Subject: Hydraulic plate flipper for cutting shops

We supply handling equipment to plate-cutting shops and steel service centres. They turn cut parts over with a crane and chains, which is slow and dangerous. We want a hydraulic sheet metal flipper with two tables: a plate laid flat on one ends up upside down on the other. We expect to sell 40 a year and can pay about 40,000 euros each.

It must turn 5,000 kg with the load's centre up to 750 mm from the turning axis, 4,250 kg at 900 mm and 3,000 kg at 1,250 mm. Plates and stacks are 20 to 110 mm thick, and the smallest parts measure 500 mm the short way. A full-load turn may take two minutes. Allow for ten turns an hour, mostly under two tonnes, with the heaviest plates a few times a day.

The open tables must be no higher than 900 mm. The machine may cover 3.6 m by 2.5 m of floor, without its safety zone. It must weigh less than 2,000 kg, so that the shops' forklifts can move it, and pass a 1.8 m wide door with some parts taken off. Floors are uneven. Only a 230 V single-phase, 16 A socket is certain to be there.

Expect grit, scale and sparks. Cranes and forklifts come from every side, so we can't have a fence, yet nobody may get near a moving table. Safety functions must reach category 3 of ISO 13849-1. If the power fails or a hose bursts, the load must stay where it is.

The shops' own fitters will maintain it, so wearing parts should be replaceable with ordinary tools.

# The design

**What five tonnes ask of the hinge**

The three ratings give nearly the same moment. The middle one is the worst: 4,250 kg × 9.81 × 0.9 m = 37.5 kN m. A table with its arms adds about 3 kN m, so each drive must hold about 40 kN m with its leaf flat.

**Keeping it upright without ballast**

A compact base would have its feet under the rail ends, 790 mm from the middle. The 3,000 kg load at 1,250 mm then tips it with 3,000 × 9.81 × 0.46 = 13.5 kN m, while the machine without outriggers, about 1,500 kg, holds it down with only 11.6 kN m. Ballast for a margin of 1.5 would bring the machine to about 2,600 kg, past the forklift limit.

Four outriggers put the feet at 1,220 mm instead. The same load is then 30 mm outside the feet and tips with 0.9 kN m against 20 kN m. The worst foot bears about 24 kN on a bought levelling foot rated at 45 kN. The outriggers are bolted under the frame, because the rest is only about 1.5 m wide and passes the door.

**Two like leaves, handing over past the vertical**

Clamps on both tables would hold any plate, but they need actuators and adjustment for every thickness. We let the plate stand on a ledge and tip across. The loaded leaf stops at 85°, the empty one closes on it at 95°, and both swing over together. The table faces are then 124 mm apart, so the plate has only the remaining gap to cross.

The machine repeats itself when turned half round, so one leaf design is built twice. That serves the price.

The ledges are 19 mm wear plate with 65 mm teeth at 150 mm pitch. The two sets mesh with 10 mm between teeth. A thick plate stands on both ledges, but a 40 mm plate ends 22 mm short of the hinge line and stands on one only. A small ram in each leaf therefore pushes its foot across. Sliding 49 kN at a friction of 0.3 takes 15 kN, and a 40 mm bore gives 20 kN at 160 bar. Its tip goes 96 mm past the table face, which takes the thinnest plate clear of the giving leaf's teeth.

Welded ledges would have to be cut off when worn, so five M10 screws hold each one to the ribs' edges. The load presses it onto the ribs, and the sliding foot's 15 kN puts 3 kN across each screw. The heads lie 2 mm under the face.

**Cylinders that cross under the hinge**

The hinge is 835 mm up, which puts the tables at 773 mm. About 580 mm remains between floor and arms. An upright cylinder with 500 mm stroke is 910 mm long when closed, so it doesn't fit. Ours lie down: each starts at a cross member, passes under the hinge and pushes a lug behind the opposite leaf.

The lever is 462 mm with the leaf flat, 373 mm at 30° and 83 mm upright. The load's moment falls as well. The most force is needed near 30°: 35 kN m / 0.373 m = 94 kN. A 90 mm bore has 63.6 cm² and gives 95 kN at 150 bar. That is a close fit, but there is room up to 170 bar and 108 kN. The piston stays about 11 mm from either end of its stroke; the leaf's own stops end the travel.

**Lifting on a 16 A socket**

A motor for each leaf would overload the socket, since one 2.2 kW motor already draws 13 A. One motor drives a two-stage pump that gives 18 l/min up to 60 bar and 6 l/min above. At 170 bar, 6 l/min is 1.7 kW of oil power, which leaves room for pump losses.

Raising a full load to 85° takes 460 mm of stroke, or 2.9 litres, so 29 s. Lowering runs at 5° a second. With the empty leaf's rise and the hand-over, the turn comes to about 80 s.

**Hinge bearings and posts**

At the worst angle the cylinder's push and the load put about 98 kN on a leaf's two bearings. The cylinder is off centre, so the nearer one takes about 62 kN; we reckon with 70 kN. Standard flanged ball units of this size bear 23 kN. We turn housings with the same bolt pattern and fit spherical plain bearings with a static rating of 780 kN.

Two short 50 mm pins of 42CrMo4 stand in the post heads and leave the middle free for the piston rods. Each overhangs its head by 35 mm to the bearing's middle: 70 kN × 35 mm on a 50 mm round is about 200 MPa.

The posts are 100 × 120 × 12.5 mm S355 tube. About 60 kN along the rails, 330 mm above the gusset's top, bends them to roughly 165 MPa. The cabinet's folded shell also braces them.

**Plate, tube and no tooling**

Forty machines a year don't pay for castings or press tools. Frame and leaves are sawn tube and laser-cut S355 plate, welded in jigs. Post heads are bored in line after welding; lugs and base forks are bored first and welded on a mandrel. The ribs' edges are tapped before welding too, and the ledge is screwed on in the jig to keep them in line. Bearing seats are cut under size and milled to 90 H8.

Each outer arm is a 19 mm core between two skins, bolted on so that a damaged arm can be replaced. Bolts in clearance holes could slip under the hinge load, so hardened 16 mm dowels carry the moment. They bear up to 47 kN each by estimate, still to be tested. Their holes are reamed with the arm set level. Acetal strips on the arms and rubber mats on the tables take the wear. Holes in the decks let grit fall through.

**Nobody near, nothing falls**

Two laser scanners at opposite corners watch all four sides. Scanners, stop buttons and two inclinometers on each leaf act through two contactors and a monitored valve that unloads the pump. A counterbalance valve sits on each barrel and is piped in steel, so a burst hose or dead supply leaves the leaf locked. One valve that sticks open would still let it sink, so category 3 needs a second, monitored holding valve in series on each barrel.

**Hoses that cross moving joints**

The cylinder hoses leave their valves on elbows set back by 60°, so each loop rolls as the barrel swings. Each pusher hose and its two sensor leads arch over the hinge between two clamps, with 510 mm between them. The tightest bend is estimated at 72 mm with the leaf flat; the hose allows 55 mm. Valves, fittings, sensors and electrical modules are bought standard units.

**Building and servicing**

The welded base gets its outriggers first, then power pack, valves, scanners and cabinets. Cylinders are pinned at the base. The leaves are hung between the posts and the hinge pins pushed in from outside. The arms are then bolted on, those with hinge bearings first, levelled and dowelled, and the hose loops closed last. Hinge bearings and cylinder eyes have grease nipples, and each cylinder pin comes out after one screw and its cap.

**Against the brief**

- Load ratings: missed as drawn. The cylinders give 95 kN for 94 kN at 150 bar. The gusset's toe is estimated near 300 MPa, only 345 / 300 = 1.15 under yield, so full load can't be released yet, even for occasional lifts. The rail carries most of the bending there, so rail and gusset must both be strengthened until the toe stays below 345 / 1.5 = 230 MPa, which adds some mass. Their sizes and the fatigue life of the welds there have to be worked out, and the ratings then tested.
- Thickness: 110 mm is met, with 124 mm between tables. Thin plate is to be tested, because the one ram pushes its foot 100 mm off centre and may skew it. A stack whose upper plate doesn't reach the ledge must be strapped; whether the shops can do so has still to be asked.
- Smallest part, 500 mm: to be tested. Below about 400 mm, parts may not tip over.
- Two minutes: to be tested; about 80 s calculated.
- Ten turns an hour: to be tested. The small tank should allow about 12 at full load.
- Table height: met, 773 mm at the table faces. The bearing flanges beside the hinge reach 934 mm.
- Floor: met, 3.21 × 2.27 m. The scanner fields reach about 4 m from the middle, the price of having no fence.
- Door: met, about 1.5 m without outriggers.
- Mass: to be tested; the pieces as drawn come to about 1,700 kg, some 440 kg of it in each leaf, and the strengthening comes on top. The frame stands 140 mm off the floor, but where forks may lift it has to be worked out.
- Uneven floor: met for differences up to about 65 mm, by four screwed feet whose studs reach 67 mm past their lock nuts.
- Socket: to be tested. 13 A for the motor and an estimated 1 to 2 A for the 240 W control supply leave as little as 1 A, so the current at full load has to be measured. Whether the shop's breaker holds while the motor starts is to be tested too.
- Grit and sparks: to be tested. Gaskets, hoods and sealed bearings serve this.
- Category 3 and keeping people away: missed as drawn. The second holding valves' place on the barrels, their pipes and their control have to be worked out. End plates and posts shade a wedge along each side, reached only by crossing a field; the machine then needs a fresh start from the pendant. Someone standing there could be overlooked, so two more scanners must cover the wedges; their places and fields have to be worked out and tested.
- Holding the load: to be tested, with a hose opened and the power cut.
- Ordinary tools: met for strips, mats, ledges, cylinder pins and hoses; dowels need a puller. How fitters press hinge bearings and eye bushes out and in has to be worked out.
- Price: not costed; a costing must show whether 40,000 euros are enough. Like halves, one pump, cut plate and standard units serve it.

Three of these changes are not yet in the model: it still has a single holding valve on each barrel, only two scanners, and the rail and gusset before strengthening.

design.py (build123d, millimetres) builds the pieces and their assembly, and ends with product, the parts list, where each made piece names the folder of its shop programs. Its other words: bodies: what moves as one, the first standing still; joins: how the copies of a body hold; joints: a tree, each at 0 in the pose drawn; after: joints that move first; loose: taken away before the rest moves; stops: copies that meet at the end of a range; loops: pins that close a linkage; cables: drawn only; order: each copy with the way it comes from, and how far; show: about six seconds of the product at work; carries: the load of its use; yearly: how many are made in a year; spec: the ratings, loads, sizes and flows of such a product; turn: leaves its place by turning; drives: what moves each axis; tools: tool points with their payload; tolerances: datums, sizes and fits that matter, by piece. Part 1 of 4:

FILE: design.py
"""Hydraulic sheet metal flipper: two leaves on one hinge line, each raised by a cylinder that crosses under the hinge.

The machine repeats itself when turned half round about z, so most pieces are placed once in each half.
On a leaf, x runs from the hinge to the arm tips, y along the hinge, and z is up when the leaf lies flat.
On a cylinder, x runs from the base pin to the rod pin, and the oil ports face z.
"""
import math

from build123d import *


# Sheet and plate in the gauges that are stocked
T3, T4, T5, T6, T10, T13, T16, T19, T25, T38, T50, T100 = 2.66, 3.42, 4.76, 6.35, 9.53, 12.7, 15.88, 19.05, 25.4, 38.1, 50.8, 101.6
CLEAR = {5: 5.5, 6: 6.6, 8: 9, 10: 11, 12: 13.5, 16: 17.5}  # clearance holes
PITCH = {5: 0.8, 6: 1, 8: 1.25, 10: 1.5, 12: 1.75, 16: 2, 20: 2.5}  # coarse threads
VENT, POST_VENT = 6, 100  # lets the air out of a tube that is welded shut

ANGLE_A, ANGLE_B, TOP_ANGLE = 82, 77, 100
HINGE_Z = 835

# Base frame; tubes are width, height, wall, corner radius
FRAME_TUBE, SPINE_TUBE, POST_TUBE = (120, 80, 12.5, 19), (120, 60, 6, 9), (100, 120, 12.5, 19)
FRAME_LOW, FRAME_Y, RAIL_L, CROSS_X = 140, 680, 1580, 730
FRAME_TOP = FRAME_LOW + FRAME_TUBE[1]
FRAME_MID = (FRAME_LOW + FRAME_TOP) / 2
RAIL_Y, RAIL_IN = FRAME_Y - FRAME_TUBE[0] / 2, FRAME_Y - FRAME_TUBE[0]
SPINE_L = 2 * CROSS_X - FRAME_TUBE[0]
POST_Y, POST_IN = FRAME_Y - POST_TUBE[1] / 2, FRAME_Y - POST_TUBE[1]
HEAD_R, HEAD_DROP, HEAD_LEDGE = 50, 64, 9  # the ledge on the post's end takes an 8 mm fillet all round
POST_L = HINGE_Z - HEAD_DROP - FRAME_TOP
HEAD_OUT = POST_Y + T100 / 2
TOP_STOP = [(-14, -82), (0, -73), (30, -108), (30, -130), (-14, -130)]  # from the hinge; the leaf meets its upright edge
GUSSET_TOE, GUSSET_TOP, GUSSET_BLEND = 310, 505, 200  # the toe is blended into its tail
GUSSET_TONGUE = [(50, 570), (20, 650)]  # it runs on behind the post
END_X, END_HALF = CROSS_X + FRAME_TUBE[0] / 2, 675
END_WINDOW = (110, 355, 240, 220, 45)  # centre y and z, width, height, radius: room for the cylinder's eye
END_HOLE, END_PITCH = 13, (100, 50)
CLEVIS_SADDLE, CLEVIS_HEEL = 6, -56  # down the tube's corners, and from the pin
TRAY_Z, TRAY_FROM = 172, SPINE_TUBE[0] / 2
TRAY_TOP, TRAY_Y = TRAY_Z + T10, (TRAY_FROM + RAIL_IN) / 2
PUMP_TRAY, VALVE_TRAY = (-300, 160), (400, 655)  # from x to x

# Outriggers: x runs outward to the foot, which is the origin
FOOT_X, FOOT_Y, LEG_SPLAY, LEG_TAPER, LEG_HALF = 1220, 1082, 42, 4, 56
LEG_LOW, LEG_TOP, LEG_ROOT, LEG_KNEE, LEG_HEEL = 20, FRAME_LOW - T19, -955, -590, -800
LEG_FALL, LEG_RAMP, RAMP_ANGLE, LEG_BEND = 3, -150, 42, 15
TOE_Z, TOE_BACK, TOE_R = 49, -135, 48
TOE_TOP, DOUBLER_Z = TOE_Z + T19, LEG_TOP - T6 - T19
RAMP_Z = LEG_TOP - (LEG_RAMP - LEG_KNEE) * math.tan(math.radians(LEG_FALL))
RAMP_L = (RAMP_Z - TOE_TOP - T6 * math.cos(math.radians(RAMP_ANGLE))) / math.sin(math.radians(RAMP_ANGLE))
ANCHOR_HOLES, ANCHOR_D = [(-58, -15), (-58, 15)], 14
PAD_X, PAD_R = -740, 125
LEG_BOLTS = [(-4, -70), (-4, 70), (55, 0), (-100, 0)]  # about the pad's centre, all 25 mm or more from the pad's seams
TAP_RUN_OUT = 18  # holes in the tubes over them, so that they can be tapped after welding
SOLE_FROM, DOUBLER_X = PAD_X - 45, (PAD_X - 128, PAD_X + PAD_R + 15)
FOOT_STUD, FOOT_D, FOOT_H = 20, 82, 145

# Cabinets
CAB_X, CAB_Z, CAB_SLOPE, CAB_LIP, CAB_BEND, CAB_SKIRT = -780, 414, 9.3, 35, 5, 190
CAB_END, CAB_DEPTH, CAB_WALL_X = -POST_TUBE[0] / 2, FRAME_TUBE[0] + T5, -776
COVER_LOW, COVER_END, COVER_DROP = 188, -17, 9
COVER_SCREWS = [(-402 + 302 * k, 200) for k in (-1, 0, 1)]
COVER_PINS, COVER_PIN = [(-550, 200), (-250, 200)], (5, 20, 2)  # the cover hangs on them; diameter, length, and how far they stand out
RIM_W, GASKET_W, GASKET_T, GASKET_GAP = 26, 20, 4, 2.8  # the foam is squeezed by 30 %
COVER_OFF = T3 + GASKET_GAP  # from the frame's face to the cover's back
COVER_RIB, COVER_RIB_DROP = (580, 18), 45
LOCK_X, LOCK_DROP, LOCK_D, LOCK_FLAT, LOCK_L, CAM_T = (-725, -80), 55, 22, 20, 16, 3
EARTH_STUD, FRAME_STUD = (-80, 414), (-275, 420)  # where cover and frame are earthed
STOP_AT, SWITCH_AT, PANEL_HOLE = (-170, 430), (-170, 310), 22.3  # on the far cover
DIN_X, DIN_Z, DIN_L, DIN_SCREWS = -465, 325, 460, (-220, 220)  # top hat rail 35 x 7.5 to EN 60715
GLAND_X, GLAND_Z, GLAND_D = [-630 + 50 * k for k in range(10)], 236, 20
MODULES = {  # place along the rail, width, height, depth
    "Power supply": (-180, 50, 90, 92), "Safety controller": (-105, 68, 90, 92), "Logic controller": (5, 130, 90, 60), "Terminal row": (190, 60, 60, 45),
    "Overload relay": (-115, 45, 78, 80), "Contactor": (-50, 45, 78, 80), "Breaker": (55, 36, 85, 70), "Remote block": (120, 70, 90, 60)}
MODULE_GAP = 5

# Scanner corners: x is the way that the scanner faces
SCANNER_AT, SCANNER_TURN = (690, -600), -45
HOOD_TOP, HOOD_HALF, HOOD_R, HOOD_NOSE = 392, 72, 98, -30
VISOR_NOTCH = (-55, 50)  # how far forward it reaches, and its width: room for the lamp's nut
HOOD_BACK, HOOD_WING, HOOD_HEEL, GUARD_FRONT, GUARD_TOP = -155, -82, -195, 5, 288
HOOD_LOW = FRAME_TOP + T5
HOOD_EARS = [(-115, -150), (-115, 150)]  # screws into rail and cross member
SCANNER_SCREWS = [(-25, 245), (-25, 273)]
LAMP_X = -77

# Leaf frame
FACE, MAT_T, TABLE_FROM, TABLE_L, TABLE_W = -62, 25, 150, 800, 1200
TABLE_TO, TABLE_MID = TABLE_FROM + TABLE_L, TABLE_FROM + TABLE_L / 2
RIB_TOP = FACE - MAT_T - T6
BEAM_TUBE, BEAM_L, BEAM_X = (120, 80, 8, 12), 1220, (455, 640)  # clear of the other leaf's raised cylinder
BEAM_LOW, SLOT_PLAY = RIB_TOP - BEAM_TUBE[1], 2  # box section may be 1 % over its size
MAT_PITCH, MAT_HOLE, MAT_FLOOR = 50, 36, 8
MAT_SCREWS = [(TABLE_FROM + x, y) for x in (75, TABLE_L - 75) for y in (-400, 50, 400)]
DRAIN_D, SCALLOP_D = 110, 70  # grit falls through the deck; scallops keep its welds away from the ribs' necks
ROD_RELIEF = (80, 12)  # diameter and depth of the deck's notch for the other leaf's piston rod

# Edge rests: a ledge of bare wear plate, square to the table, that keeps a plate's foot clear of the bearing flanges. When the leaves stand face to face
# the two ledges lie in one plane and their teeth mesh. Past the hinge line the teeth are bevelled, so that they pass under a foot on the other ledge
REST_X, REST_L = 120, 890  # its face's distance from the hinge, its length
REST_LOW, REST_NOTCH, REST_TIP, REST_LEAD = -84, -24, 20, 14  # from the hinge line, square to the table; the bevel's angle
REST_BACK = REST_X - T19
TOOTH_W, TOOTH_PITCH = 65, 150
TOOTH_Y = [TOOTH_PITCH * (k - 1 / 4) for k in range(-2, 4)]
RIB_Y = (TOOTH_Y[0], TOOTH_Y[4], TOOTH_Y[5])
REST_SCREW_Z, REST_BORE, REST_TAP = -43, (18, 12), 26  # an M10 screw in each rib's edge, over the mat; its head lies 2 mm under the ledge's face

# Foot pushers: a plate thinner than 70 mm stands on one ledge only, so a ram between the drive lugs pushes its foot over to the other
PUSH_X, PUSH_SEAT, PUSH_GAP, PUSH_NOTCH = 155, -108, 4, 60
PUSH_TIP = FACE - PUSH_GAP  # the plunger rests under the table's face, in a notch of the mat
PUSH_BORE, PUSH_ROD, PUSH_TUBE, PUSH_STROKE, PUSH_L = 40, 32, 52, 100, 160
PUSH_BASE, PUSH_PISTON, PUSH_FLANGE, PUSH_SCREWS = 18, 20, (60, 104, 12), [(0, -40), (0, 40)]
PUSH_TAIL = PUSH_TIP - PUSH_GAP - PUSH_L - PUSH_SEAT  # from the flange's seat
PUSH_PLATE = (-45, 55)  # from x to x, about the ram

# Arms: a core between two skins, with the wear strip on top of the core
HOLE_X, HOLE_ROWS, STRIP_ROW, ARM_HOLE, STRIP_HOLE = [130 + 50 * k for k in range(30)], (-115, -150), -82, 17, 12
ARM_TOP, ARM_LOW, ARM_TIP = -70, -255, 1600
ARM_ROOT = [(55, ARM_TOP), (63, -130), (86, -138), (106, -166), (113, -215), (141, -240), (200, ARM_LOW)]
ARM_TAPER = [(1000, ARM_LOW), (1150, -244), (1330, -218), (ARM_TIP, -170)]
WINDOW_Z, WINDOW_POINT, WINDOW_KNEE = (-168, -97), 935, 870
SHORT_WINDOWS, LONG_WINDOWS = [(157, 203), (307, 703), (757, WINDOW_POINT)], [(207, WINDOW_POINT)]
STRIP_H, STRIP_FROM, STRIP_TO = 31.75, 60, 1606
CORE_X, CORE_LOW = (110, 1005), -185  # its edges lie between the skins
BEAM_BOLTS = [(x, z) for x in (330, 480, 530, 680) for z in HOLE_ROWS]
ROOT_BOLTS = [(HOLE_X[0], z) for z in HOLE_ROWS]
BRIDGE_BOLTS = [(x, z) for x in (280, 730) for z in HOLE_ROWS]
WINDOW_BOLTS = [(180, HOLE_ROWS[1])]
TIP_BOLTS = [(x, HOLE_ROWS[1]) for x in (1080, 1480)]
CENTRE_BOLTS = [(x, z) for x in (830, 880) for z in HOLE_ROWS]
STRIP_SCREWS = [x + 50 * k for x in (130, 680, 1030, 1430) for k in range(4)]
CENTRE_FROM, CENTRE_STRIP_FROM = 740, TABLE_TO + 5
CENTRE_SCREWS = [x for x in STRIP_SCREWS if x > CENTRE_STRIP_FROM]

# Hardened dowels in reamed holes carry the arms' moments, and the bolts clamp bare faces. With the rated load a beam dowel bears 47 kN in single shear,
# and a centre dowel 30 kN in double shear
DOWEL_D, DOWEL_LEAD, DOWEL_TAP = 16, 3, (8, 12)  # pull dowels to ISO 8735
DOWEL_TIGHT, DOWEL_SNUG = DOWEL_D - 0.03, DOWEL_D + 0.03  # each is pressed into one plate, and is a close sliding fit in the others
BEAM_DOWELS = [(x, z) for x in (430, 630) for z in HOLE_ROWS]
SKIN_DOWELS = [(230, HOLE_ROWS[1]), (980, HOLE_ROWS[0])]
CENTRE_DOWELS = [(x, z) for x in (780, 930) for z in HOLE_ROWS]
SEAT_GAP, SEAT_END = 2, 7  # between the seat and the inner skin's window: room for its 5 mm fillet weld

# Hinge: a pin stands in each post's head, with a flange unit on either side. The outer one is on a leaf's arm, the inner one on the other leaf's hinge plate.
# The flanges have the outline of UCFL210. Its ball insert bears only 23 kN of the 70 kN asked, so they are turned to take a spherical plain bearing
UNIT_A, UNIT_W, UNIT_E, UNIT_G, UNIT_HUB, UNIT_HUB_D, UNIT_FACE = 197, 115, 157, 16, 29, 113, 98
EAR_HOLE = 90  # the flange's seat, machined to H8; the play comes off the spigot
UNIT_MOUTH, UNIT_SPIGOT, UNIT_SHOULDER = (82, 9), (EAR_HOLE - 0.1, 21), (68, 4)  # diameter and length
UNIT_BORE, UNIT_SEAT, UNIT_B, UNIT_BO, UNIT_BALL = 50, 75, 35, 28, 66  # GE 50 ES to ISO 12240-1
CIRCLIP_T, CIRCLIP_GROOVE = 2.5, (78, 2.65)  # DIN 472
UNIT_I = UNIT_SHOULDER[1] - UNIT_SPIGOT[1] + UNIT_BO / 2  # the bearing's middle, from the flange's back
UNIT_BACK, UNIT_FRONT = UNIT_I - UNIT_B / 2, UNIT_I + UNIT_B / 2
NIPPLE_TURN, NIPPLE_LEAN, NIPPLE_TAP, GREASE_WAY = -45, 28, 8, 4
EAR_R, EAR_GAP, EAR_TURN = 68, 3, 53  # the inner flange is turned, so that one of its bolts is in the tail
OUTER_EAR, INNER_EAR = FRAME_Y + EAR_GAP + T25, POST_IN - EAR_GAP - T25  # where the flanges lie
HINGE_SPACER_L = OUTER_EAR + UNIT_BACK - HEAD_OUT  # faced to suit the welded frame
CAP_DRAW, CAP_T, CAP_SCREW, CAP_TAP = 2, 10, 12, 26  # the hinge pins are short by CAP_DRAW, so that their caps clamp
PIN_FACE, HINGE_PIN_L = OUTER_EAR + UNIT_FRONT, OUTER_EAR - INNER_EAR + 2 * UNIT_FRONT - CAP_DRAW
HINGE_CAP_D, FIT, LEAD_IN = 65, 0.04, 1
ARM_OFF = 2.5 * T19  # from a beam's end, over end plate and seat, to the middle of the arm
BEAM_Y = OUTER_EAR - T25 - T19 / 2 - ARM_OFF - BEAM_L / 2  # the beams' middle: one arm's outer skin passes outside the post
TILT_AT = [(210, -170), (350, -170)]  # two inclinometers on each hinge plate, one for each safety channel
TILT_SIZE, TILT_FOOT, TILT_PITCH, TILT_TAP, TILT_PLUG = (45, 45, 26), (75, 6), 60, 14, 35

# Cylinders 90/45 x 500 with their pins. The leaves' stops end the travel, and the piston stays 11 mm from either end
CYL_Y, BASE_PIN, LUG_PIN, LUG_SPAN = -100, (-758, 308), (160, -450), 150
CYL_BORE, CYL_ROD, CYL_TUBE, CYL_STROKE, CYL_CLOSED = 90, 45, 102, 500, 910
CYL_NECK, CYL_BASE, CYL_PISTON, CYL_GLAND, CYL_FRONT = 44, 20, 60, 71, 695  # base, piston and gland
PIN_D, PIN_HEAD, PIN_PLAY, EYE_D, EYE_W, EYE_BUSH = 50, 60, 0.2, 88, 50, 56  # shank, play and bush
PIN_FLAT, KEEPER, KEEPER_GAP, KEEPER_TURN = 26, (14, 36), 0.5, 60  # a flat on the head keeps the pin from turning in its fork
PIN_GRIP, PIN_FLOAT = LUG_SPAN + T19, 1.5  # the cap seats on the pin's end, and doesn't bend the fork
PIN_SPACER_L = (LUG_SPAN - T19 - EYE_W) / 2 - 0.5
EYE_NECK, EYE_NECK_D, EYE_THREAD, EYE_CLAMP, EYE_NIPPLE = 105, 62, (36, 2, 45), -44, 45
PORT_X, PORT_TOP, G38, M18 = (68, 617), CYL_TUBE / 2 + 10, (16.66, 1.337), (18, 1.5)  # oil ports G3/8, unions 12L to ISO 8434-1
BANJO_D, BANJO_H, BANJO_OUT, ADAPTER_L, UNION_AF, UNION_THREAD = 26, 28, 26, 19.5, 22, 11
NUT_L, NUT_ON, NUT_RING = 15, 9, (15, 3)  # a union nut's length, how far it is screwed on, and the ring that it presses
VALVE_X, VALVE_SIZE, VALVE_PORTS, VALVE_SCREWS = 270, (140, 44, 36), (-24, 24), [(-55, -13), (55, 13)]
VALVE_PORT_Z = PORT_TOP + BANJO_H / 2
VALVE_LOW = VALVE_PORT_Z - VALVE_SIZE[2] / 2
PIPE_D, PIPE_WALL, PIPE_BEND, PIPE_OUT, PIPE_SEAT = 12, 1.5, 24, 90, 7
PIPE_RUNS = [abs(x - VALVE_X) - VALVE_PORTS[1] for x in PORT_X]
PIPE_ENDS = (BANJO_OUT - PIPE_SEAT, VALVE_SIZE[1] / 2 + ADAPTER_L - PIPE_SEAT)  # from the barrel's middle plane
SENSOR_Z, SENSOR_W, SENSOR_X, SENSOR_ROD, SENSOR_ROD_L = -CYL_TUBE / 2 - 22, 33, (95, 760), 6, 700  # the linear position transducer
SENSOR_PLUG, SENSOR_LUG = (145, 24), (8, 24)  # its tail is screwed to a lug on the barrel
STRAP_X, STRAP_W, STRAP_T = (115, 555), 13, 1.5
BRACKET_X, BRACKET_W, BRACKET_SCREWS = -22, 30, (-92, -68)  # from the rod pin

# Power pack and valve block
PACK_AT = (-155, 310, 305)  # the middle of the pump block, on the motor's axis
BLOCK_SIZE, BELL_L, TANK_SIZE = (70, 120, 120), 60, (360, 200, 160)
PACK_SCREWS, CARTRIDGE_Z, PACK_PORT_Z = (-35, 35), (-22, 22), -22
STAND_W, STAND_HALF, STAND_TOE, STAND_BEND = 66, 70, 120, 5
STAND_H = PACK_AT[2] - BLOCK_SIZE[2] / 2 - TRAY_TOP
STAND_SCREWS = [(x, y) for x in (-18, 18) for y in (-103, 103)]
BELL_T, TANK_FLANGE, PUMP_L, TANG = 10, (8, 152), 85, (6, 10)
PUMP_SCREWS, TANK_SCREWS = [(-22, 26), (22, 26)], [(y, z) for y in (-68, 68) for z in (-45, 45)]
MOTOR_M, MOTOR_P, MOTOR_N, MOTOR_D, MOTOR_E, MOTOR_AC, MOTOR_LB, MOTOR_AD, MOTOR_BOX = 115, 140, 95, 24, 50, 174, 283, 134, 98  # IEC 90L B14
MANIFOLD_AT, MANIFOLD_SIZE, MANIFOLD_SCREWS = (550, 330), (70, 270, 90), (-122, 122)
STATIONS, STATION_PORTS = (-85, -30, 25, 80), (22, 68)  # leaf B, leaf A, the foot pushers, the safety valve
MANIFOLD_PORTS = [(y, z) for y in STATIONS for z in STATION_PORTS]  # A and B of each directional valve, then P and T
SPOOL_SIZE, SPOOL_SCREWS = (70, 46, 42), [(x, y) for x in (-20.25, 20.25) for y in (-15.5, 15.5)]  # ISO 4401 size 03
HOSE_D, HOSE_BEND, LINK_D, LEAD_D = 14, 55, 8, 6  # compact hose DN8 and its least bend radius
HOSE_END_L, HOSE_OFFSET, ELBOW_L, ELBOW_BEND, FERRULE = 70, 54, 52, 18, (21, 32)
ELBOW_TURN = 60  # the cylinders' hose elbows are set back toward the base pins, so that the loops roll as the barrels swing
LOOP_BACKS = [(130, 76, -40), (175, 76, -40), (115, -66, -60), (90, -66, -50)]  # each loop's rearmost point, from its base pin; cylinder B's go round its transducer's plug
LOOP_ENDS = (-380, -360, 500, 530)  # the x at which they lie down on spine and valve tray
SPINE_TOP, HOSE_LANES, LINK_LANES = FRAME_LOW + SPINE_TUBE[1], (-36, -11), (44, 35)  # where hoses and cables lie on the spine
CLAMP_X, CLAMP_H, CLAMP_SCREW = (-250, 170), 25, 14
TRAY_CLAMP = (450, 160)  # on the valve tray: cylinder B's hoses flex on one side of it, and turn to the manifold on the other

# Hinge loops: a leaf's pusher hose and its two inclinometer leads arch over the hinge line together, behind the post, from a clamp on the hinge plate to one on the gusset.
# 510 mm of each lie between the clamps, which leaves slack at the top stop; the loop keeps to its plane, and stays under the edge rests' teeth when the leaf lies flat
BOW_LEAN, BOW_REACH, BOW_DROP = 20, 150, 320  # the leaf's clamp: its lean toward the hinge, and how far it is from the pusher's elbow; the gusset's clamp, under the hinge
BOW_CROWN, BOW_BELLY = (55, -32, 55), (-47, -80, 5)  # x and z from the hinge, and the lean there; the crown goes with the leaf, and the belly stays behind the post
BOW_LEADS, BOW_HOSE, BOW_SCREWS = 53, 70, (34, 88)  # from the bracket's root; the leads pass the flange's nipple, and the hose the ends of the edge rests
BOW_BRACKET, BOW_CLAMP, BOW_SQUEEZE = (100, 25), (74, 15), 0.4  # length and width; a clamp half's length and height; what the shut clamp takes off hose and leads
BOW_HOLE = 6.4  # ISO 273 fine, so that the screws locate the halves

# Workpieces, as points from the hinge and along it. Both stand on the edge rest, and move as one stack; a stack whose upper plate doesn't reach the rest is strapped
LOAD_OUTLINE = [(104, -950), (REST_X, -715), (REST_X, 748), (75, 756), (75, 800), (1150, 780), (830, 30), (690, -460), (570, -880), (380, -950)]
LOAD_PLAY = -2 * FACE - T50 - T38  # between the stack and the other leaf when both stand face to face

# The mains lead and the pendant's lead are 10 m long, and are drawn coiled up. At work they are run out, so that plug and operator are outside the scanners' fields
COIL_STARTS, LEAD_COIL_R, LEAD_TURNS, FLOOR_LEAD_D = [(-1060, -1760), (440, -1760)], 220, 5.25, 10
PLUG_AT, PENDANT_AT = ((x + LEAD_COIL_R + 280, y - LEAD_COIL_R) for x, y in COIL_STARTS)
PENDANT_SIZE = (260, 76, 64)

FOOTED = (Align.CENTER, Align.CENTER, Align.MIN)
HUNG = (Align.CENTER, Align.CENTER, Align.MAX)
UPRIGHT = Plane.XZ.location  # stands a plate in x and z, its thickness toward -y
ACROSS = Plane.YZ.location  # stands a plate in y and z, its thickness toward +x
FLIP = Rot(180, 0, 0)
HALVES = (Location(), Rot(0, 0, 180))
LEGS = [Pos(sx * FOOT_X, sy * FOOT_Y) * Rot(0, 0, sy * (90 - sx * (90 - LEG_SPLAY))) for sx, sy in ((1, -1), (-1, -1), (-1, 1), (1, 1))]
CORNER = Pos(*SCANNER_AT) * Rot(0, 0, SCANNER_TURN)


def sin(degrees):
    return math.sin(math.radians(degrees))


def cos(degrees):
    return math.cos(math.radians(degrees))


def tan(degrees):
    return math.tan(math.radians(degrees))


def spot(place, x=0, y=0, z=0):
    """Where a point of a placed piece lies."""
    return [round(v, 4) for v in (place * Pos(x, y, z)).position]


def way(place, x, y, z):
    """Where a direction of a placed piece points."""
    return [round(v, 6) for v in (place * Pos(x, y, z)).position - place.position]


def facing(point, direction):
    """A place at a point, with its z along a direction."""
    return Plane(origin=point, z_dir=direction).location


def cylinder_pose(angle):
    """Length from pin to pin, and slope, of a cylinder whose leaf stands at this angle."""
    run = LUG_PIN[0] * cos(angle) - LUG_PIN[1] * sin(angle) - BASE_PIN[0]
    rise = HINGE_Z + LUG_PIN[0] * sin(angle) + LUG_PIN[1] * cos(angle) - BASE_PIN[1]
    return math.hypot(run, rise), math.degrees(math.atan2(rise, run))


def roof_z(x):
    """Height of the cabinet's roof."""
    return CAB_Z + (x - CAB_X) * tan(CAB_SLOPE)


def at_top(x, z):
    """The point of a leaf that lies here, from the hinge, when the leaf stands at its top angle."""
    return x * cos(TOP_ANGLE) + z * sin(TOP_ANGLE), z * cos(TOP_ANGLE) - x * sin(TOP_ANGLE)


def leg_half(x):
    """Half the width between an outrigger's sides."""
    return LEG_HALF - x * tan(LEG_TAPER)


def leg_plan(x0, x1):
    return [(x0, -leg_half(x0)), (x1, -leg_half(x1)), (x1, leg_half(x1)), (x0, leg_half(x0))]


def outline(points, radius=0):
    """A closed outline, with all its corners rounded if a radius is given."""
    area = sum(a[0] * b[1] - b[0] * a[1] for a, b in zip(points, [*points[1:], points[0]]))
    with BuildSketch(mode=Mode.PRIVATE) as shape:
        Polygon(*(points if area > 0 else points[::-1]), align=None)
        if radius:
            fillet(shape.vertices(), radius)
    return shape.sketch


def bent_section(points, thickness, radius):
    """A bent strip seen on edge: the metal lies to the right of the line through the points."""
    ways = [(Vector(*b) - Vector(*a)).normalized() for a, b in zip(points, points[1:])]
    rights = [Vector(w.Y, -w.X) for w in ways]
    mitres = [rights[0], *((a + b) / (1 + a.dot(b)) for a, b in zip(rights, rights[1:])), rights[-1]]
    left, right = [Vector(*p) for p in points], [Vector(*p) + m * thickness for p, m in zip(points, mitres)]
    with BuildSketch(mode=Mode.PRIVATE) as section:
        add(outline([(p.X, p.Y) for p in left + right[::-1]]))
        for k, (a, b) in enumerate(zip(ways, ways[1:]), 1):
            inner, outer = (left[k], right[k]) if a.cross(b).Z > 0 else (right[k], left[k])
            fillet(section.vertices().sort_by_distance(inner)[0], radius)
            fillet(section.vertices().sort_by_distance(outer)[0], radius + thickness)
    return section.sketch


def tube_section(tube):
    width, height, wall, radius = tube
    with BuildSketch(mode=Mode.PRIVATE) as section:
        RectangleRounded(width, height, radius)
        RectangleRounded(width - 2 * wall, height - 2 * wall, radius - wall, mode=Mode.SUBTRACT)
    return section.sketch


def holes(points, diameter):
    with BuildSketch(mode=Mode.PRIVATE) as pattern:
        with Locations(*points):
            Circle(diameter / 2)
    return pattern.sketch


def hexagon(across_flats):
    with BuildSketch(mode=Mode.PRIVATE) as shape:
        RegularPolygon(across_flats / 2, 6, major_radius=False)
    return shape.sketch


def oval_flange():
    """The outline of a bearing unit's flange, its bolts on y."""
    lobe, hub = (UNIT_A - UNIT_E) / 2, UNIT_W / 2
    lean = math.degrees(math.asin((hub - lobe) / (UNIT_E / 2)))
    side = [(lobe * cos(lean), -UNIT_E / 2 - lobe * sin(lean)), (hub * cos(lean), -hub * sin(lean)), (hub * cos(lean), hub * sin(lean)), (lobe * cos(lean), UNIT_E / 2 + lobe * sin(lean))]
    with BuildSketch(mode=Mode.PRIVATE) as shape:
        Circle(hub)
        add(holes([(0, -UNIT_E / 2), (0, UNIT_E / 2)], 2 * lobe))
        add(outline(side + [(-x, y) for x, y in side[::-1]]))
    return shape.sketch


# Base frame

RAIL_EAR, CROSS_EAR = (spot(CORNER, *ear) for ear in HOOD_EARS)
RAIL_TAPS = [((x, -FRAME_TUBE[0] / 2, z - FRAME_MID), (0, 1, 0), 6) for x, z in COVER_SCREWS] + [((round(RAIL_EAR[0], 2), round(RAIL_EAR[1] + RAIL_Y, 2), FRAME_TUBE[1] / 2), (0, 0, -1), 8)]
RAIL_PINS = [((x, -FRAME_TUBE[0] / 2, z - FRAME_MID), (0, 1, 0), COVER_PIN[0]) for x, z in COVER_PINS]
CROSS_TAPS = [((round(CROSS_EAR[1], 2), round(CROSS_X - CROSS_EAR[0], 2), FRAME_TUBE[1] / 2), (0, 0, -1), 8)]
PAD_TAPS = [spot(leg, PAD_X + x, y)[:2] for leg in LEGS for x, y in LEG_BOLTS]
RAIL_RUN_OUTS = [((round(x, 2), round(y + RAIL_Y, 2), -FRAME_TUBE[1] / 2), (0, 0, 1), TAP_RUN_OUT) for x, y in PAD_TAPS if y < -RAIL_IN]
CROSS_RUN_OUTS = [((round(y, 2), round(CROSS_X - x, 2), -FRAME_TUBE[1] / 2), (0, 0, 1), TAP_RUN_OUT) for x, y in PAD_TAPS if x > SPINE_L / 2 and abs(y) < RAIL_IN]
SPINE_TAPS = [((x, CLAMP_SCREW, SPINE_TUBE[1] / 2), (0, 0, -1), 6) for x in CLAMP_X]


def cut_tube(tube, length, taps=(), vent_x=0):
    """A length of box section along x, with its vent and the holes in its walls."""
    with BuildPart() as part:
        with BuildSketch(Plane.YZ):
            add(tube_section(tube))
        extrude(amount=length / 2, both=True)
        for at, into, d in [((vent_x, 0, -tube[1] / 2), (0, 0, 1), VENT), *taps]:
            with Locations(facing(at, into)):
                Cylinder(d / 2, tube[2] + 1, align=FOOTED, mode=Mode.SUBTRACT)
    return part.part


def make_side_rail():
    return cut_tube(FRAME_TUBE, RAIL_L, RAIL_TAPS + RAIL_PINS + RAIL_RUN_OUTS)


def make_cross_member():
    return cut_tube(FRAME_TUBE, 2 * RAIL_IN, CROSS_TAPS + CROSS_RUN_OUTS)


def make_spine():
    return cut_tube(SPINE_TUBE, SPINE_L, SPINE_TAPS)


def make_post():
    return cut_tube(POST_TUBE, POST_L, vent_x=POST_VENT)


def make_rail_cap():
    with BuildPart() as cap:
        with BuildSketch():
            RectangleRounded(FRAME_TUBE[0], FRAME_TUBE[1], FRAME_TUBE[3])
        extrude(amount=T5)
    return cap.part


def make_post_head():
    foot = POST_TUBE[0] / 2 - HEAD_LEDGE
    with BuildPart() as head:
        with BuildSketch():
            Circle(HEAD_R)
            add(outline([(-foot, -HEAD_DROP), (foot, -HEAD_DROP), (foot, 0), (-foot, 0)]))
        extrude(amount=T100)
        Hole(UNIT_BORE / 2)
        chamfer(head.edges().group_by(Axis.Z)[-1].filter_by(lambda e: e.is_closed), LEAD_IN)
    return head.part


def make_top_stop():
    """Welded to the post's inner face along its back edges; the hinge plate's tail meets its front."""
    with BuildPart() as stop:
        extrude(outline(TOP_STOP, 2), T25)
    return stop.part


def make_pin_keeper():
    """Welded to a fork beside the flat on the pin's head; its origin is the pin's axis."""
    with BuildPart() as keeper:
        with BuildSketch():
            with Locations((PIN_FLAT + KEEPER_GAP + KEEPER[0] / 2, 0)):
                RectangleRounded(*KEEPER, 2)
        extrude(amount=T10)
    return keeper.part


def make_gusset():
    """Laps the inner faces of post and rail; its tail doubles the rail as far as the cross member."""
    side, toe = POST_TUBE[0] / 2, (GUSSET_TOE, FRAME_TOP)
    with BuildPart() as gusset:
        with BuildSketch() as shape:
            add(outline([(-side, FRAME_LOW), (SPINE_L / 2, FRAME_LOW), (SPINE_L / 2, FRAME_TOP), toe, (side, GUSSET_TOP), *GUSSET_TONGUE, *((-x, z) for x, z in GUSSET_TONGUE[::-1])]))
            fillet(shape.vertices().sort_by_distance((*toe, 0))[0], GUSSET_BLEND)
            fillet(shape.vertices().sort_by_distance((side, GUSSET_TOP, 0))[0], GUSSET_BLEND / 2)
        extrude(amount=T25)
    return gusset.part


def make_end_plate():
    """The flat leaf lies on its top edge; the wing on the scanner's side is cut away for the beam."""
    top, low = HINGE_Z + ARM_LOW, FRAME_LOW + 25
    y, z, width, height, radius = END_WINDOW
    grid = [(END_PITCH[0] * (k + row % 2 / 2), top - 25 - END_PITCH[1] * row) for row in range(3) for k in range(-6, 7 - row % 2)]
    with BuildPart() as plate:
        with BuildSketch():
            add(outline([(-END_HALF, top), (-END_HALF, 470), (-620, 405), (-440, 385), (-370, 320), (-370, low), (540, low), (540, 390), (END_HALF, 495), (END_HALF, top)], 12))
            with Locations((y, z)):
                RectangleRounded(width, height, radius, mode=Mode.SUBTRACT)
            add(holes([(u, v) for u, v in grid if v > z + height / 2 + 20 or abs(u - y) > width / 2 + 20 and abs(u) < END_HALF - 100], END_HOLE), mode=Mode.SUBTRACT)
        extrude(amount=T13)
    return plate.part


def make_clevis_plate():
    """Its origin is the cylinder's base pin. It straddles the cross member, and its heel butts against the end plate."""
    low, r = FRAME_TOP - BASE_PIN[1] - CLEVIS_SADDLE, EYE_D / 2
    heel, toe = END_X + BASE_PIN[0], SPINE_L / 2 + BASE_PIN[0]
    with BuildPart() as clevis:
        with BuildSketch():
            Circle(r)
            add(outline([(toe, low), (heel, low), (heel, CLEVIS_HEEL), (r * cos(17), -r * sin(17)), (-r * cos(33), r * sin(33)), (toe, low + 20)]))
            with Locations((CROSS_X + BASE_PIN[0], FRAME_MID - BASE_PIN[1])):
                RectangleRounded(FRAME_TUBE[0], FRAME_TUBE[1], FRAME_TUBE[3], mode=Mode.SUBTRACT)
        extrude(amount=T19)
        with Locations((0, 0, T19)):
            CounterSinkHole(PIN_D / 2, PIN_D / 2 + LEAD_IN, counter_sink_angle=90)
    return clevis.part


def make_outrigger_pad():
    with BuildPart() as pad:
        with BuildSketch():
            Circle(PAD_R)
            add(holes(LEG_BOLTS, 16), mode=Mode.SUBTRACT)
        extrude(amount=T19)
    return pad.part


PUMP_TRAY_TAPS = [(PACK_AT[0] + x, PACK_AT[1] + y) for x, y in STAND_SCREWS]
VALVE_TRAY_TAPS = [(MANIFOLD_AT[0], MANIFOLD_AT[1] + y) for y in MANIFOLD_SCREWS]
CLAMP_TAPS = [(TRAY_CLAMP[0], TRAY_CLAMP[1] + CLAMP_SCREW)]


def tray(ends, far, taps, drains):
    with BuildPart() as part:
        with BuildSketch():
            add(outline([(ends[0], TRAY_FROM), (ends[1], TRAY_FROM), (ends[1], far), (ends[0], far)], 5))
            add(holes(taps, 8), mode=Mode.SUBTRACT)
            add(holes(drains, 60), mode=Mode.SUBTRACT)  # grit falls through
        extrude(amount=T10)
    return part.part


def make_pump_tray():
    return tray(PUMP_TRAY, RAIL_IN - T25, PUMP_TRAY_TAPS, [(PUMP_TRAY[1] - 110, TRAY_Y + y) for y in (-150, 0, 150)])


def make_valve_tray():
    with BuildPart() as part:
        add(tray(VALVE_TRAY, RAIL_IN, VALVE_TRAY_TAPS, [(MANIFOLD_AT[0], TRAY_Y + 195)]))
        extrude(holes(CLAMP_TAPS, 6), T10, mode=Mode.SUBTRACT)
    return part.part


def make_hose_clamp():
    """Holds two hoses down, and on the spine the link cables too."""
    half = SPINE_TUBE[0] / 2
    with BuildPart() as clamp:
        with BuildSketch():
            add(outline([(-half, 0), (half, 0), (half, CLAMP_H), (-half, CLAMP_H)], 3))
            with Locations(*[(y, 0) for y in HOSE_LANES]):
                SlotCenterToCenter(HOSE_D, HOSE_D + 0.4, rotation=90, mode=Mode.SUBTRACT)
            with Locations((sum(LINK_LANES) / 2, 0)):
                RectangleRounded(2 * LINK_D + 2, 2 * LINK_D + 1, LINK_D / 2, mode=Mode.SUBTRACT)
        extrude(amount=T19)
        with Locations(facing((CLAMP_SCREW, CLAMP_H, T19 / 2), (0, 1, 0))):
            Hole(CLEAR[6] / 2)
    return clamp.part


BOW_TAPS = [(x, 0) for x in BOW_SCREWS]


def make_loop_bracket():
    """Stands out along the hinge, with a 5 mm fillet weld round its root at x = 0. Two screws go through it from behind, and the clamp's halves slide onto them."""
    with BuildPart() as bracket:
        with BuildSketch() as shape:
            Rectangle(*BOW_BRACKET, align=(Align.MIN, Align.CENTER))
            fillet(shape.vertices().group_by(Axis.X)[-1], 5)
            add(holes(BOW_TAPS, 6), mode=Mode.SUBTRACT)
        extrude(amount=T10)
    return bracket.part


def make_loop_clamp():
    """One of two like halves that meet at y = 0 and squeeze a hose and two leads; x is measured from the bracket's root."""
    length, height = BOW_CLAMP
    with BuildPart() as clamp:
        with BuildSketch():
            with Locations((sum(BOW_SCREWS) / 2, height / 2)):
                RectangleRounded(length, height, 2)
            add(holes([(BOW_HOSE, 0)], HOSE_D - BOW_SQUEEZE), mode=Mode.SUBTRACT)
            with Locations((BOW_LEADS, 0)):
                SlotOverall(2 * LEAD_D + 1, LEAD_D - BOW_SQUEEZE, mode=Mode.SUBTRACT)
        extrude(amount=T19)
        with Locations(*[facing((x, height, T19 / 2), (0, 1, 0)) for x in BOW_SCREWS]):
            Hole(BOW_HOLE / 2)
    return clamp.part


# Outriggers

LEG_TOP_LINE = [(LEG_ROOT, LEG_TOP), (LEG_KNEE, LEG_TOP), (LEG_RAMP, RAMP_Z), (LEG_RAMP + RAMP_L * cos(RAMP_ANGLE), RAMP_Z - RAMP_L * sin(RAMP_ANGLE))]
LEG_HOLES = [(PAD_X + x, y) for x, y in LEG_BOLTS]


def make_outrigger_side():
    with BuildPart() as side:
        extrude(outline([(LEG_ROOT, LEG_TOP), (LEG_ROOT, 78), (LEG_HEEL, LEG_LOW), (4, LEG_LOW), (4, 62), (-10, 76), (LEG_RAMP + 18, 84), (LEG_RAMP, RAMP_Z), (LEG_KNEE, LEG_TOP)], 5), T10)
    return side.part


def make_outrigger_top():
    with BuildPart() as top:
        with BuildSketch(Plane.XZ):
            add(bent_section(LEG_TOP_LINE, T6, LEG_BEND))
        extrude(amount=leg_half(LEG_ROOT), both=True)
        extrude(outline(leg_plan(LEG_ROOT, 0)), FRAME_LOW, mode=Mode.INTERSECT)
        extrude(holes(LEG_HOLES, CLEAR[16]), FRAME_LOW, mode=Mode.SUBTRACT)
    return top.part


def make_outrigger_sole():
    with BuildPart() as sole:
        with BuildSketch():
            add(outline(leg_plan(SOLE_FROM, -FOOT_D)))
            add(holes([p for p in LEG_HOLES if p[0] > SOLE_FROM], 44), mode=Mode.SUBTRACT)  # lets the bolts and their socket in
        extrude(amount=T6)
    return sole.part


def make_outrigger_doubler():
    with BuildPart() as doubler:  # backs the top under the whole pad, and leads its thrust and the bolts' pull into the sides
        with BuildSketch():
            add(outline(leg_plan(*DOUBLER_X)))
            add(holes(LEG_HOLES, CLEAR[16]), mode=Mode.SUBTRACT)
        extrude(amount=T19)
    return doubler.part


def make_toe_plate():
    with BuildPart() as toe:
        with BuildSketch():
            add(outline(leg_plan(TOE_BACK, 0)))
            Circle(TOE_R)
            Circle(FOOT_STUD / 2, mode=Mode.SUBTRACT)
            add(holes(ANCHOR_HOLES, ANCHOR_D), mode=Mode.SUBTRACT)
        extrude(amount=T19)
    return toe.part


# Cabinets: their plates are drawn in the machine's x and z, but end wall and web in its y and z

CAB_FOLD = (CAB_X + (CAB_BEND + T5) * sin(CAB_SLOPE), CAB_Z - (CAB_BEND + T5) * cos(CAB_SLOPE))  # where the roof's bend starts
ROOF_L = (CAB_END - CAB_X - T5 * sin(CAB_SLOPE)) / cos(CAB_SLOPE)
CAB_BACK = [(CAB_END, CAB_FOLD[1] + (CAB_END - CAB_FOLD[0]) * tan(CAB_SLOPE)), (CAB_END, CAB_SKIRT), (-SPINE_L / 2 + 10, CAB_SKIRT), (-SPINE_L / 2 + 10, FRAME_TOP), (CAB_FOLD[0], FRAME_TOP), CAB_FOLD]
GLANDS = [(x, GLAND_Z) for x in GLAND_X]
DIN_TAPS = [(DIN_X + x, DIN_Z) for x in DIN_SCREWS]
LOCKS = [(x, round(roof_z(x)) - LOCK_DROP) for x in LOCK_X]


def make_cabinet_shell():
    """Back wall, roof and lip in one; welded to rail and post, it is also the post's brace."""
    gable = Plane(origin=(CAB_X, CAB_Z, 0), x_dir=(0, 0, -1), z_dir=(cos(CAB_SLOPE), sin(CAB_SLOPE), 0))
    with BuildPart() as shell:
        with BuildSketch(gable):
            add(bent_section([(-CAB_DEPTH, -CAB_LIP), (-CAB_DEPTH, 0), (0, 0), (0, -CAB_LIP)], T5, CAB_BEND))
        extrude(amount=ROOF_L)
        split(bisect_by=Plane.YZ.offset(CAB_END), keep=Keep.BOTTOM)
        extrude(outline(CAB_BACK), T5)
        extrude(holes(GLANDS, GLAND_D), T5, mode=Mode.SUBTRACT)
        extrude(holes(DIN_TAPS, 5), T5, mode=Mode.SUBTRACT)
        extrude(holes([FRAME_STUD], CLEAR[6]), T5, mode=Mode.SUBTRACT)
    return shell.part


def make_cabinet_end_wall():
    top, lip, bevel = roof_z(CAB_WALL_X) - T5 / cos(CAB_SLOPE), roof_z(CAB_WALL_X) - CAB_LIP - 1.5, CAB_BEND + 1
    front, back = -FRAME_Y, -RAIL_IN
    with BuildPart() as wall:
        extrude(outline([(front, FRAME_TOP), (back, FRAME_TOP), (back, top - bevel), (back - bevel, top), (front + T5 + bevel, top), (front + T5, top - bevel), (front + T5, lip), (front, lip)]), T5)
    return wall.part


def make_cabinet_web():
    top, bevel = roof_z(CAB_END - T5) - T5 / cos(CAB_SLOPE), CAB_BEND + 1
    with BuildPart() as web:  # shuts the cabinet behind the post
        extrude(outline([(-POST_Y, FRAME_TOP), (-RAIL_IN, FRAME_TOP), (-RAIL_IN, top - bevel), (-RAIL_IN - bevel, top), (-POST_Y, top)]), T5)
    return web.part


def cover_outline(inset=0):
    left, right, low, drop = CAB_X + 1 + inset, COVER_END - inset, COVER_LOW + inset, COVER_DROP + inset / cos(CAB_SLOPE)
    with BuildSketch(mode=Mode.PRIVATE) as sheet:
        add(outline([(left, low), (right, low), (right, roof_z(right) - drop), (left, roof_z(left) - drop)]))
        corners = sheet.vertices().sort_by(Axis.Y)
        fillet(corners[-1], 4 if inset else 20)
        fillet(corners[:-1], 4)
    return sheet.sketch


def cover_frame(width, thickness):
    """A band round the cover's edge, with the holes for its screws and pins."""
    with BuildPart() as band:
        with BuildSketch():
            add(cover_outline())
            add(cover_outline(width), mode=Mode.SUBTRACT)
            add(holes(COVER_SCREWS, CLEAR[6]), mode=Mode.SUBTRACT)
            add(holes(COVER_PINS, CLEAR[COVER_PIN[0]]), mode=Mode.SUBTRACT)
        extrude(amount=thickness)
    return band.part


def make_cabinet_rim():
    """Seal-welded to lip, end wall, rail and post: one flat land for the gasket."""
    return cover_frame(RIM_W, T3)


def make_cover_gasket():
    return cover_frame(GASKET_W, GASKET_T)


def make_cover_rib():
    """Stitch-welded on edge inside the cover, so that it presses the gasket between the locks."""
    with BuildPart() as rib:
        Box(*COVER_RIB, T3, align=(Align.CENTER, Align.MAX, Align.MIN))
        chamfer(rib.edges().filter_by(Axis.Z).group_by(Axis.Y)[0], 10)
    return rib.part


def cover(controls):
    with BuildPart() as part:
        with BuildSketch():
            add(cover_outline())
            with BuildSketch(mode=Mode.SUBTRACT):
                with Locations(*LOCKS):
                    Circle(LOCK_D / 2 + 0.15)
                    Rectangle(LOCK_FLAT + 0.3, 2 * LOCK_D, mode=Mode.INTERSECT)
            add(holes([*COVER_SCREWS, EARTH_STUD], CLEAR[6]), mode=Mode.SUBTRACT)
            add(holes(COVER_PINS, CLEAR[COVER_PIN[0]]), mode=Mode.SUBTRACT)
            if controls:
                add(holes(controls, PANEL_HOLE), mode=Mode.SUBTRACT)
        extrude(amount=T3)
    return part.part


def make_control_cover():
    return cover([])


def make_power_cover():
    return cover([STOP_AT, SWITCH_AT])


# Scanner corners

HOOD_EAVES = HOOD_TOP - T4


def make_hood_roof():
    with BuildPart() as roof:
        with BuildSketch() as shape:
            with BuildLine():
                Polyline((HOOD_NOSE, HOOD_HALF), (HOOD_BACK, HOOD_HALF), (HOOD_BACK, -HOOD_HALF), (HOOD_NOSE, -HOOD_HALF))
                CenterArc((HOOD_NOSE, 0), HOOD_HALF, -90, 180)
            make_face()
            fillet(shape.vertices().group_by(Axis.X)[0], 2)
            add(holes([(LAMP_X, 0)], PANEL_HOLE), mode=Mode.SUBTRACT)
        extrude(amount=T4)
    return roof.part


def make_hood_visor():
    """Lap-welded under the roof's nose; it keeps sparks and grit off the scanner's window."""
    with BuildPart() as visor:
        with BuildSketch():
            Circle(HOOD_R)
            with Locations((VISOR_NOTCH[0], 0)):
                RectangleRounded(HOOD_R, VISOR_NOTCH[1], 10, align=(Align.MAX, Align.CENTER), mode=Mode.SUBTRACT)
        extrude(amount=T3)
    return visor.part


def make_hood_side():
    """It stands behind the scanner's fan, and its toe guards the scanner."""
    with BuildPart() as side:
        with BuildSketch():
            add(outline([(HOOD_BACK, HOOD_EAVES), (HOOD_HEEL, HOOD_LOW), (GUARD_FRONT, HOOD_LOW), (GUARD_FRONT, GUARD_TOP - 10), (GUARD_FRONT - 10, GUARD_TOP), (HOOD_WING, GUARD_TOP), (HOOD_WING, HOOD_EAVES)]))
            add(holes(SCANNER_SCREWS, CLEAR[5]), mode=Mode.SUBTRACT)
        extrude(amount=T4)
    return side.part


def make_hood_foot():
    (x, y), side = HOOD_EARS[1], HOOD_HALF + 8
    half = [(HOOD_HEEL - 8, side), (x - 18, y + 16), (x + 18, y + 16), (x + 60, side), (GUARD_FRONT + 8, side)]
    with BuildPart() as foot:
        with BuildSketch():
            add(outline(half + [(u, -v) for u, v in half[::-1]], 8))
            add(holes(HOOD_EARS, CLEAR[8]), mode=Mode.SUBTRACT)
        extrude(amount=T5)
    return foot.part

STAND_LINE = [(-STAND_TOE, T5), (-STAND_HALF, T5), (-STAND_HALF, STAND_H), (STAND_HALF, STAND_H), (STAND_HALF, T5), (STAND_TOE, T5)]


def make_pump_stand():
    with BuildPart() as stand:
        with BuildSketch(Plane.YZ):
            add(bent_section(STAND_LINE, T5, STAND_BEND))
        extrude(amount=STAND_W / 2, both=True)
        extrude(holes(STAND_SCREWS, CLEAR[8]), T5, mode=Mode.SUBTRACT)
        extrude(holes([(0, y) for y in PACK_SCREWS], CLEAR[10]), STAND_H, mode=Mode.SUBTRACT)
    return stand.part


# Leaf frame: its ribs are drawn in the leaf's x and z

FINGER = [(REST_BACK, RIB_TOP), (REST_BACK, 0), (REST_BACK - 20, 0), (28, -85), (28, -120), (85, -170)]  # seats the edge rest and backs one of its teeth
FINGER_R = 8
REST_SCREWS = [(y, REST_SCREW_Z) for y in (CYL_Y - LUG_SPAN / 2, CYL_Y + LUG_SPAN / 2, *RIB_Y)]
REST_SEAT = facing((REST_BACK, REST_SCREW_Z, T19 / 2), (1, 0, 0))  # where the edge rest's screw enters a rib


def beam_slots():
    """Open slots in a rib's top edge that take the beams."""
    with BuildSketch(mode=Mode.PRIVATE) as slots:
        with Locations(*[(x, RIB_TOP) for x in BEAM_X]):
            RectangleRounded(BEAM_TUBE[0] + SLOT_PLAY, 2 * BEAM_TUBE[1], BEAM_TUBE[3] - 1)
    return slots.sketch


def make_leaf_beam():
    return cut_tube(BEAM_TUBE, BEAM_L)


def make_beam_end_plate():
    x0, x1 = SHORT_WINDOWS[1]
    with BuildPart() as plate:
        with BuildSketch():
            add(outline([(x0, BEAM_LOW - 8), (x1, BEAM_LOW - 8), (x1, RIB_TOP), (x0, RIB_TOP)], 4))
            add(holes(BEAM_BOLTS, 16), mode=Mode.SUBTRACT)
            add(holes(BEAM_DOWELS, DOWEL_SNUG), mode=Mode.SUBTRACT)
        extrude(amount=T19)
    return plate.part


def make_arm_seat():
    """Welded all round to the beam end plate. It stands in the inner skin's window, so that the arm's core is bolted and dowelled to it."""
    (x0, x1), (z0, z1) = SHORT_WINDOWS[1], WINDOW_Z
    with BuildPart() as seat:
        with BuildSketch():
            with Locations(((x0 + x1) / 2, (z0 + z1) / 2)):
                RectangleRounded(x1 - x0 - 2 * SEAT_END, z1 - z0 - 2 * SEAT_GAP, 6)
            add(holes(BEAM_BOLTS, CLEAR[16]), mode=Mode.SUBTRACT)
            add(holes(BEAM_DOWELS, DOWEL_TIGHT), mode=Mode.SUBTRACT)
        extrude(amount=T19)
    return seat.part


EAR_TAPS = [(0, -UNIT_E / 2), (0, UNIT_E / 2)]
INNER_TAPS = [(-y * sin(EAR_TURN), y * cos(EAR_TURN)) for _, y in EAR_TAPS]
TILT_TAPS = [(x, z + side * TILT_PITCH / 2) for x, z in TILT_AT for side in (-1, 1)]
TAIL = [at_top(TOP_STOP[0][0] - back, z) for back, z in ((0, -40), (0, -97), (26, -88), (26, -40))]
NECK_R, NECK_ROOT_R, NECK_X = 18, 28, REST_X - 4  # the necks stay behind the plane of the edge rest


def make_hinge_plate():
    """A rib across the beams that carries the inner flange unit; its tail meets the top stop."""
    with BuildPart() as plate:
        with BuildSketch() as shape:
            add(outline([(-20, -40), (38, -106), (56, -168), (190, -250), (520, -240), (730, -205), (TABLE_TO - 15, -130), (TABLE_TO - 15, RIB_TOP),
                         (NECK_X, RIB_TOP), (NECK_X, -30), (75, 50), (-20, 60)]))
            root, *corners = shape.vertices().sort_by_distance((NECK_X, RIB_TOP, 0))
            fillet(corners, NECK_R)
            fillet(shape.vertices().sort_by_distance(root)[0], NECK_ROOT_R)
            Circle(EAR_R)
            add(oval_flange(), rotation=EAR_TURN)
            add(outline(TAIL))
            fillet([shape.vertices().sort_by_distance((*corner, 0))[0] for corner in (at_top(TOP_STOP[0][0], -EAR_R), (0, -EAR_R))], 4)
            add(beam_slots(), mode=Mode.SUBTRACT)
            add(holes(INNER_TAPS, 16), mode=Mode.SUBTRACT)
            add(holes(TILT_TAPS, 5), mode=Mode.SUBTRACT)
        extrude(amount=T25)
        extrude(holes(TILT_TAPS, 6), TILT_TAP, mode=Mode.SUBTRACT)
        with Locations(FLIP):
            CounterSinkHole(EAR_HOLE / 2, EAR_HOLE / 2 + LEAD_IN, counter_sink_angle=90)
    return plate.part


LUG_BLENDS = {(188, -300): 90, (300, -320): 150}


def make_drive_lug():
    """A rib across the beams that carries the rod pin; its outer end is the core of the centre arm."""
    (x, z), (crotch, knee) = LUG_PIN, LUG_BLENDS
    with BuildPart() as lug:
        with BuildSketch() as shape:
            add(outline([*FINGER, crotch, (x - 54, z - 12), (x - 36, z - 40), (x - 2, z - 52), (x + 36, z - 34), knee, (420, -270), (730, -235), (TABLE_TO, CORE_LOW), (TABLE_TO, RIB_TOP)]))
            for corner, radius in {FINGER[0]: FINGER_R, **LUG_BLENDS}.items():
                fillet(shape.vertices().sort_by_distance((*corner, 0))[0], radius)
            add(beam_slots(), mode=Mode.SUBTRACT)
            add(holes(CENTRE_BOLTS, ARM_HOLE), mode=Mode.SUBTRACT)
            add(holes(CENTRE_DOWELS, DOWEL_TIGHT), mode=Mode.SUBTRACT)
        extrude(amount=T19)
        with Locations((x, z, T19)):
            CounterSinkHole(PIN_D / 2, PIN_D / 2 + LEAD_IN, counter_sink_angle=90)
        with Locations(REST_SEAT):
            Hole(5, REST_TAP)
    return lug.part


def make_leaf_rib():
    with BuildPart() as rib:
        with BuildSketch() as shape:
            add(outline([*FINGER, (220, -205), (730, -205), (TABLE_TO - 15, -130), (TABLE_TO - 15, RIB_TOP)]))
            fillet(shape.vertices().sort_by_distance((*FINGER[0], 0))[0], FINGER_R)
            add(beam_slots(), mode=Mode.SUBTRACT)
        extrude(amount=T19)
        with Locations(REST_SEAT):
            Hole(5, REST_TAP)
    return rib.part


def make_edge_rest():
    """Drawn along the hinge and square to the table; the other leaf's teeth pass between its own."""
    teeth = [corner for y in TOOTH_Y for corner in ((y - TOOTH_W / 2, REST_NOTCH), (y - TOOTH_W / 2, REST_TIP), (y + TOOTH_W / 2, REST_TIP), (y + TOOTH_W / 2, REST_NOTCH))]
    with BuildPart() as rest:
        with BuildSketch():
            add(outline([(REST_L / 2, REST_LOW), (-REST_L / 2, REST_LOW), (-REST_L / 2, REST_NOTCH), *teeth[:-1]], 5))
            add(holes([(-CYL_Y, FACE - 2 - ROD_RELIEF[0] / 2)], ROD_RELIEF[0]), mode=Mode.SUBTRACT)  # clears the other leaf's piston rod
        extrude(amount=T19)
        with BuildSketch(Plane.YZ):  # the teeth's bevel
            add(outline([(0, T19), (REST_TIP, T19), (REST_TIP, T19 - REST_TIP * tan(REST_LEAD))]))
        extrude(amount=REST_L / 2, both=True, mode=Mode.SUBTRACT)
        with Locations(*[(y, z, T19) for y, z in REST_SCREWS]):
            CounterBoreHole(CLEAR[10] / 2, REST_BORE[0] / 2, REST_BORE[1])
    return rest.part


def make_pusher_plate():
    """Welded between the drive lugs; its origin is the foot pusher's axis."""
    with BuildPart() as plate:
        with BuildSketch():
            with Locations((sum(PUSH_PLATE) / 2, 0)):
                RectangleRounded(PUSH_PLATE[1] - PUSH_PLATE[0], LUG_SPAN - T19, 3)
            Circle(PUSH_TUBE / 2 + 0.5, mode=Mode.SUBTRACT)
            add(holes(PUSH_SCREWS, 8), mode=Mode.SUBTRACT)
        extrude(amount=T19)
    return plate.part


def make_deck():
    drains = [(x, y) for x in (TABLE_FROM + 120, TABLE_TO - 120) for y in (-255, 175)]
    ribs = [-INNER_EAR - T25 / 2, CYL_Y - LUG_SPAN / 2, CYL_Y + LUG_SPAN / 2, *RIB_Y]
    with BuildPart() as deck:
        with BuildSketch():
            with Locations((TABLE_MID, 0)):
                RectangleRounded(TABLE_L, TABLE_W, 15)
            add(holes(drains, DRAIN_D), mode=Mode.SUBTRACT)
            add(holes([(TABLE_FROM, y) for y in ribs], SCALLOP_D), mode=Mode.SUBTRACT)
            add(holes([(TABLE_FROM + ROD_RELIEF[1] - ROD_RELIEF[0] / 2, -CYL_Y)], ROD_RELIEF[0]), mode=Mode.SUBTRACT)
            with Locations((PUSH_X, CYL_Y)):
                Rectangle(PUSH_FLANGE[0] + 4, LUG_SPAN, mode=Mode.SUBTRACT)  # the foot pusher goes in here
            add(holes(MAT_SCREWS, 6), mode=Mode.SUBTRACT)
        extrude(amount=T6)
    return deck.part


# Arms

ARM_GRID = [(x, z) for x in HOLE_X for z in HOLE_ROWS]
BRIDGED_TAPS, OPEN_TAPS = ROOT_BOLTS + BRIDGE_BOLTS, WINDOW_BOLTS + TIP_BOLTS
STRIP_HOLES = [(x, STRIP_ROW) for x in STRIP_SCREWS]


def free_holes(windows, taken):
    return [p for p in ARM_GRID if p not in taken and not any(a < p[0] < b for a, b in windows)]


def skin(edge, windows, taps, dowels=(), thickness=T16, ear=False):
    """One side of an arm: two rows of holes for stops and fixtures, and windows that clear the bolt heads on the core."""
    z0, z1 = WINDOW_Z
    with BuildPart() as part:
        with BuildSketch() as shape:
            add(outline([*edge, *ARM_TAPER, (ARM_TIP, ARM_TOP)]))
            *root, tip = shape.vertices().group_by(Axis.X)
            fillet(tip, 6)
            fillet([corner for corners in root for corner in corners], NECK_R if ear else 6)
            if ear:
                add(oval_flange())
            for a, b in windows:
                add(outline([(a, z0), (WINDOW_KNEE if b == WINDOW_POINT else b, z0), (b, z1), (a, z1)], 7), mode=Mode.SUBTRACT)
            add(holes(free_holes(windows, [*taps, *dowels]), ARM_HOLE), mode=Mode.SUBTRACT)
            add(holes(taps, 16), mode=Mode.SUBTRACT)
            if dowels:
                add(holes(dowels, DOWEL_SNUG), mode=Mode.SUBTRACT)
            add(holes(STRIP_HOLES, STRIP_HOLE), mode=Mode.SUBTRACT)
        extrude(amount=thickness)
        if ear:
            with Locations(FLIP):
                CounterSinkHole(EAR_HOLE / 2, EAR_HOLE / 2 + LEAD_IN, counter_sink_angle=90)
    return part.part


def make_bridged_skin():
    return skin(ARM_ROOT, SHORT_WINDOWS, BRIDGED_TAPS, SKIN_DOWELS)


def make_open_skin():
    return skin(ARM_ROOT, LONG_WINDOWS, OPEN_TAPS)


EAR_NECK = [(NECK_X, ARM_TOP), (NECK_X, -20), (10, 54), (-20, 0), (0, -60), (40, -105)]


def make_hinge_skin():
    """A thicker bridged skin that runs on past the post and carries the outer flange unit."""
    return skin([*EAR_NECK, ARM_ROOT[1], *ARM_ROOT[3:]], SHORT_WINDOWS, BRIDGED_TAPS + EAR_TAPS, SKIN_DOWELS, T25, ear=True)


CENTRE_ROOT = [(CENTRE_FROM, RIB_TOP - 2), (CENTRE_FROM, ARM_LOW)]
CENTRE_STEP = [(CENTRE_STRIP_FROM, ARM_TOP), (CENTRE_STRIP_FROM, RIB_TOP - 2)]  # passes under the deck


def centre_skin(taps):
    free = [p for p in ARM_GRID if p[0] > CENTRE_FROM and p not in taps + CENTRE_DOWELS]
    with BuildPart() as part:
        with BuildSketch():
            add(outline([*CENTRE_STEP, *CENTRE_ROOT, *ARM_TAPER, (ARM_TIP, ARM_TOP)], 6))
            add(holes(free, ARM_HOLE), mode=Mode.SUBTRACT)
            add(holes(taps, 16), mode=Mode.SUBTRACT)
            add(holes(CENTRE_DOWELS, DOWEL_SNUG), mode=Mode.SUBTRACT)
            add(holes([(x, STRIP_ROW) for x in CENTRE_SCREWS], STRIP_HOLE), mode=Mode.SUBTRACT)
        extrude(amount=T16)
    return part.part


def make_centre_root_skin():
    return centre_skin(CENTRE_BOLTS)
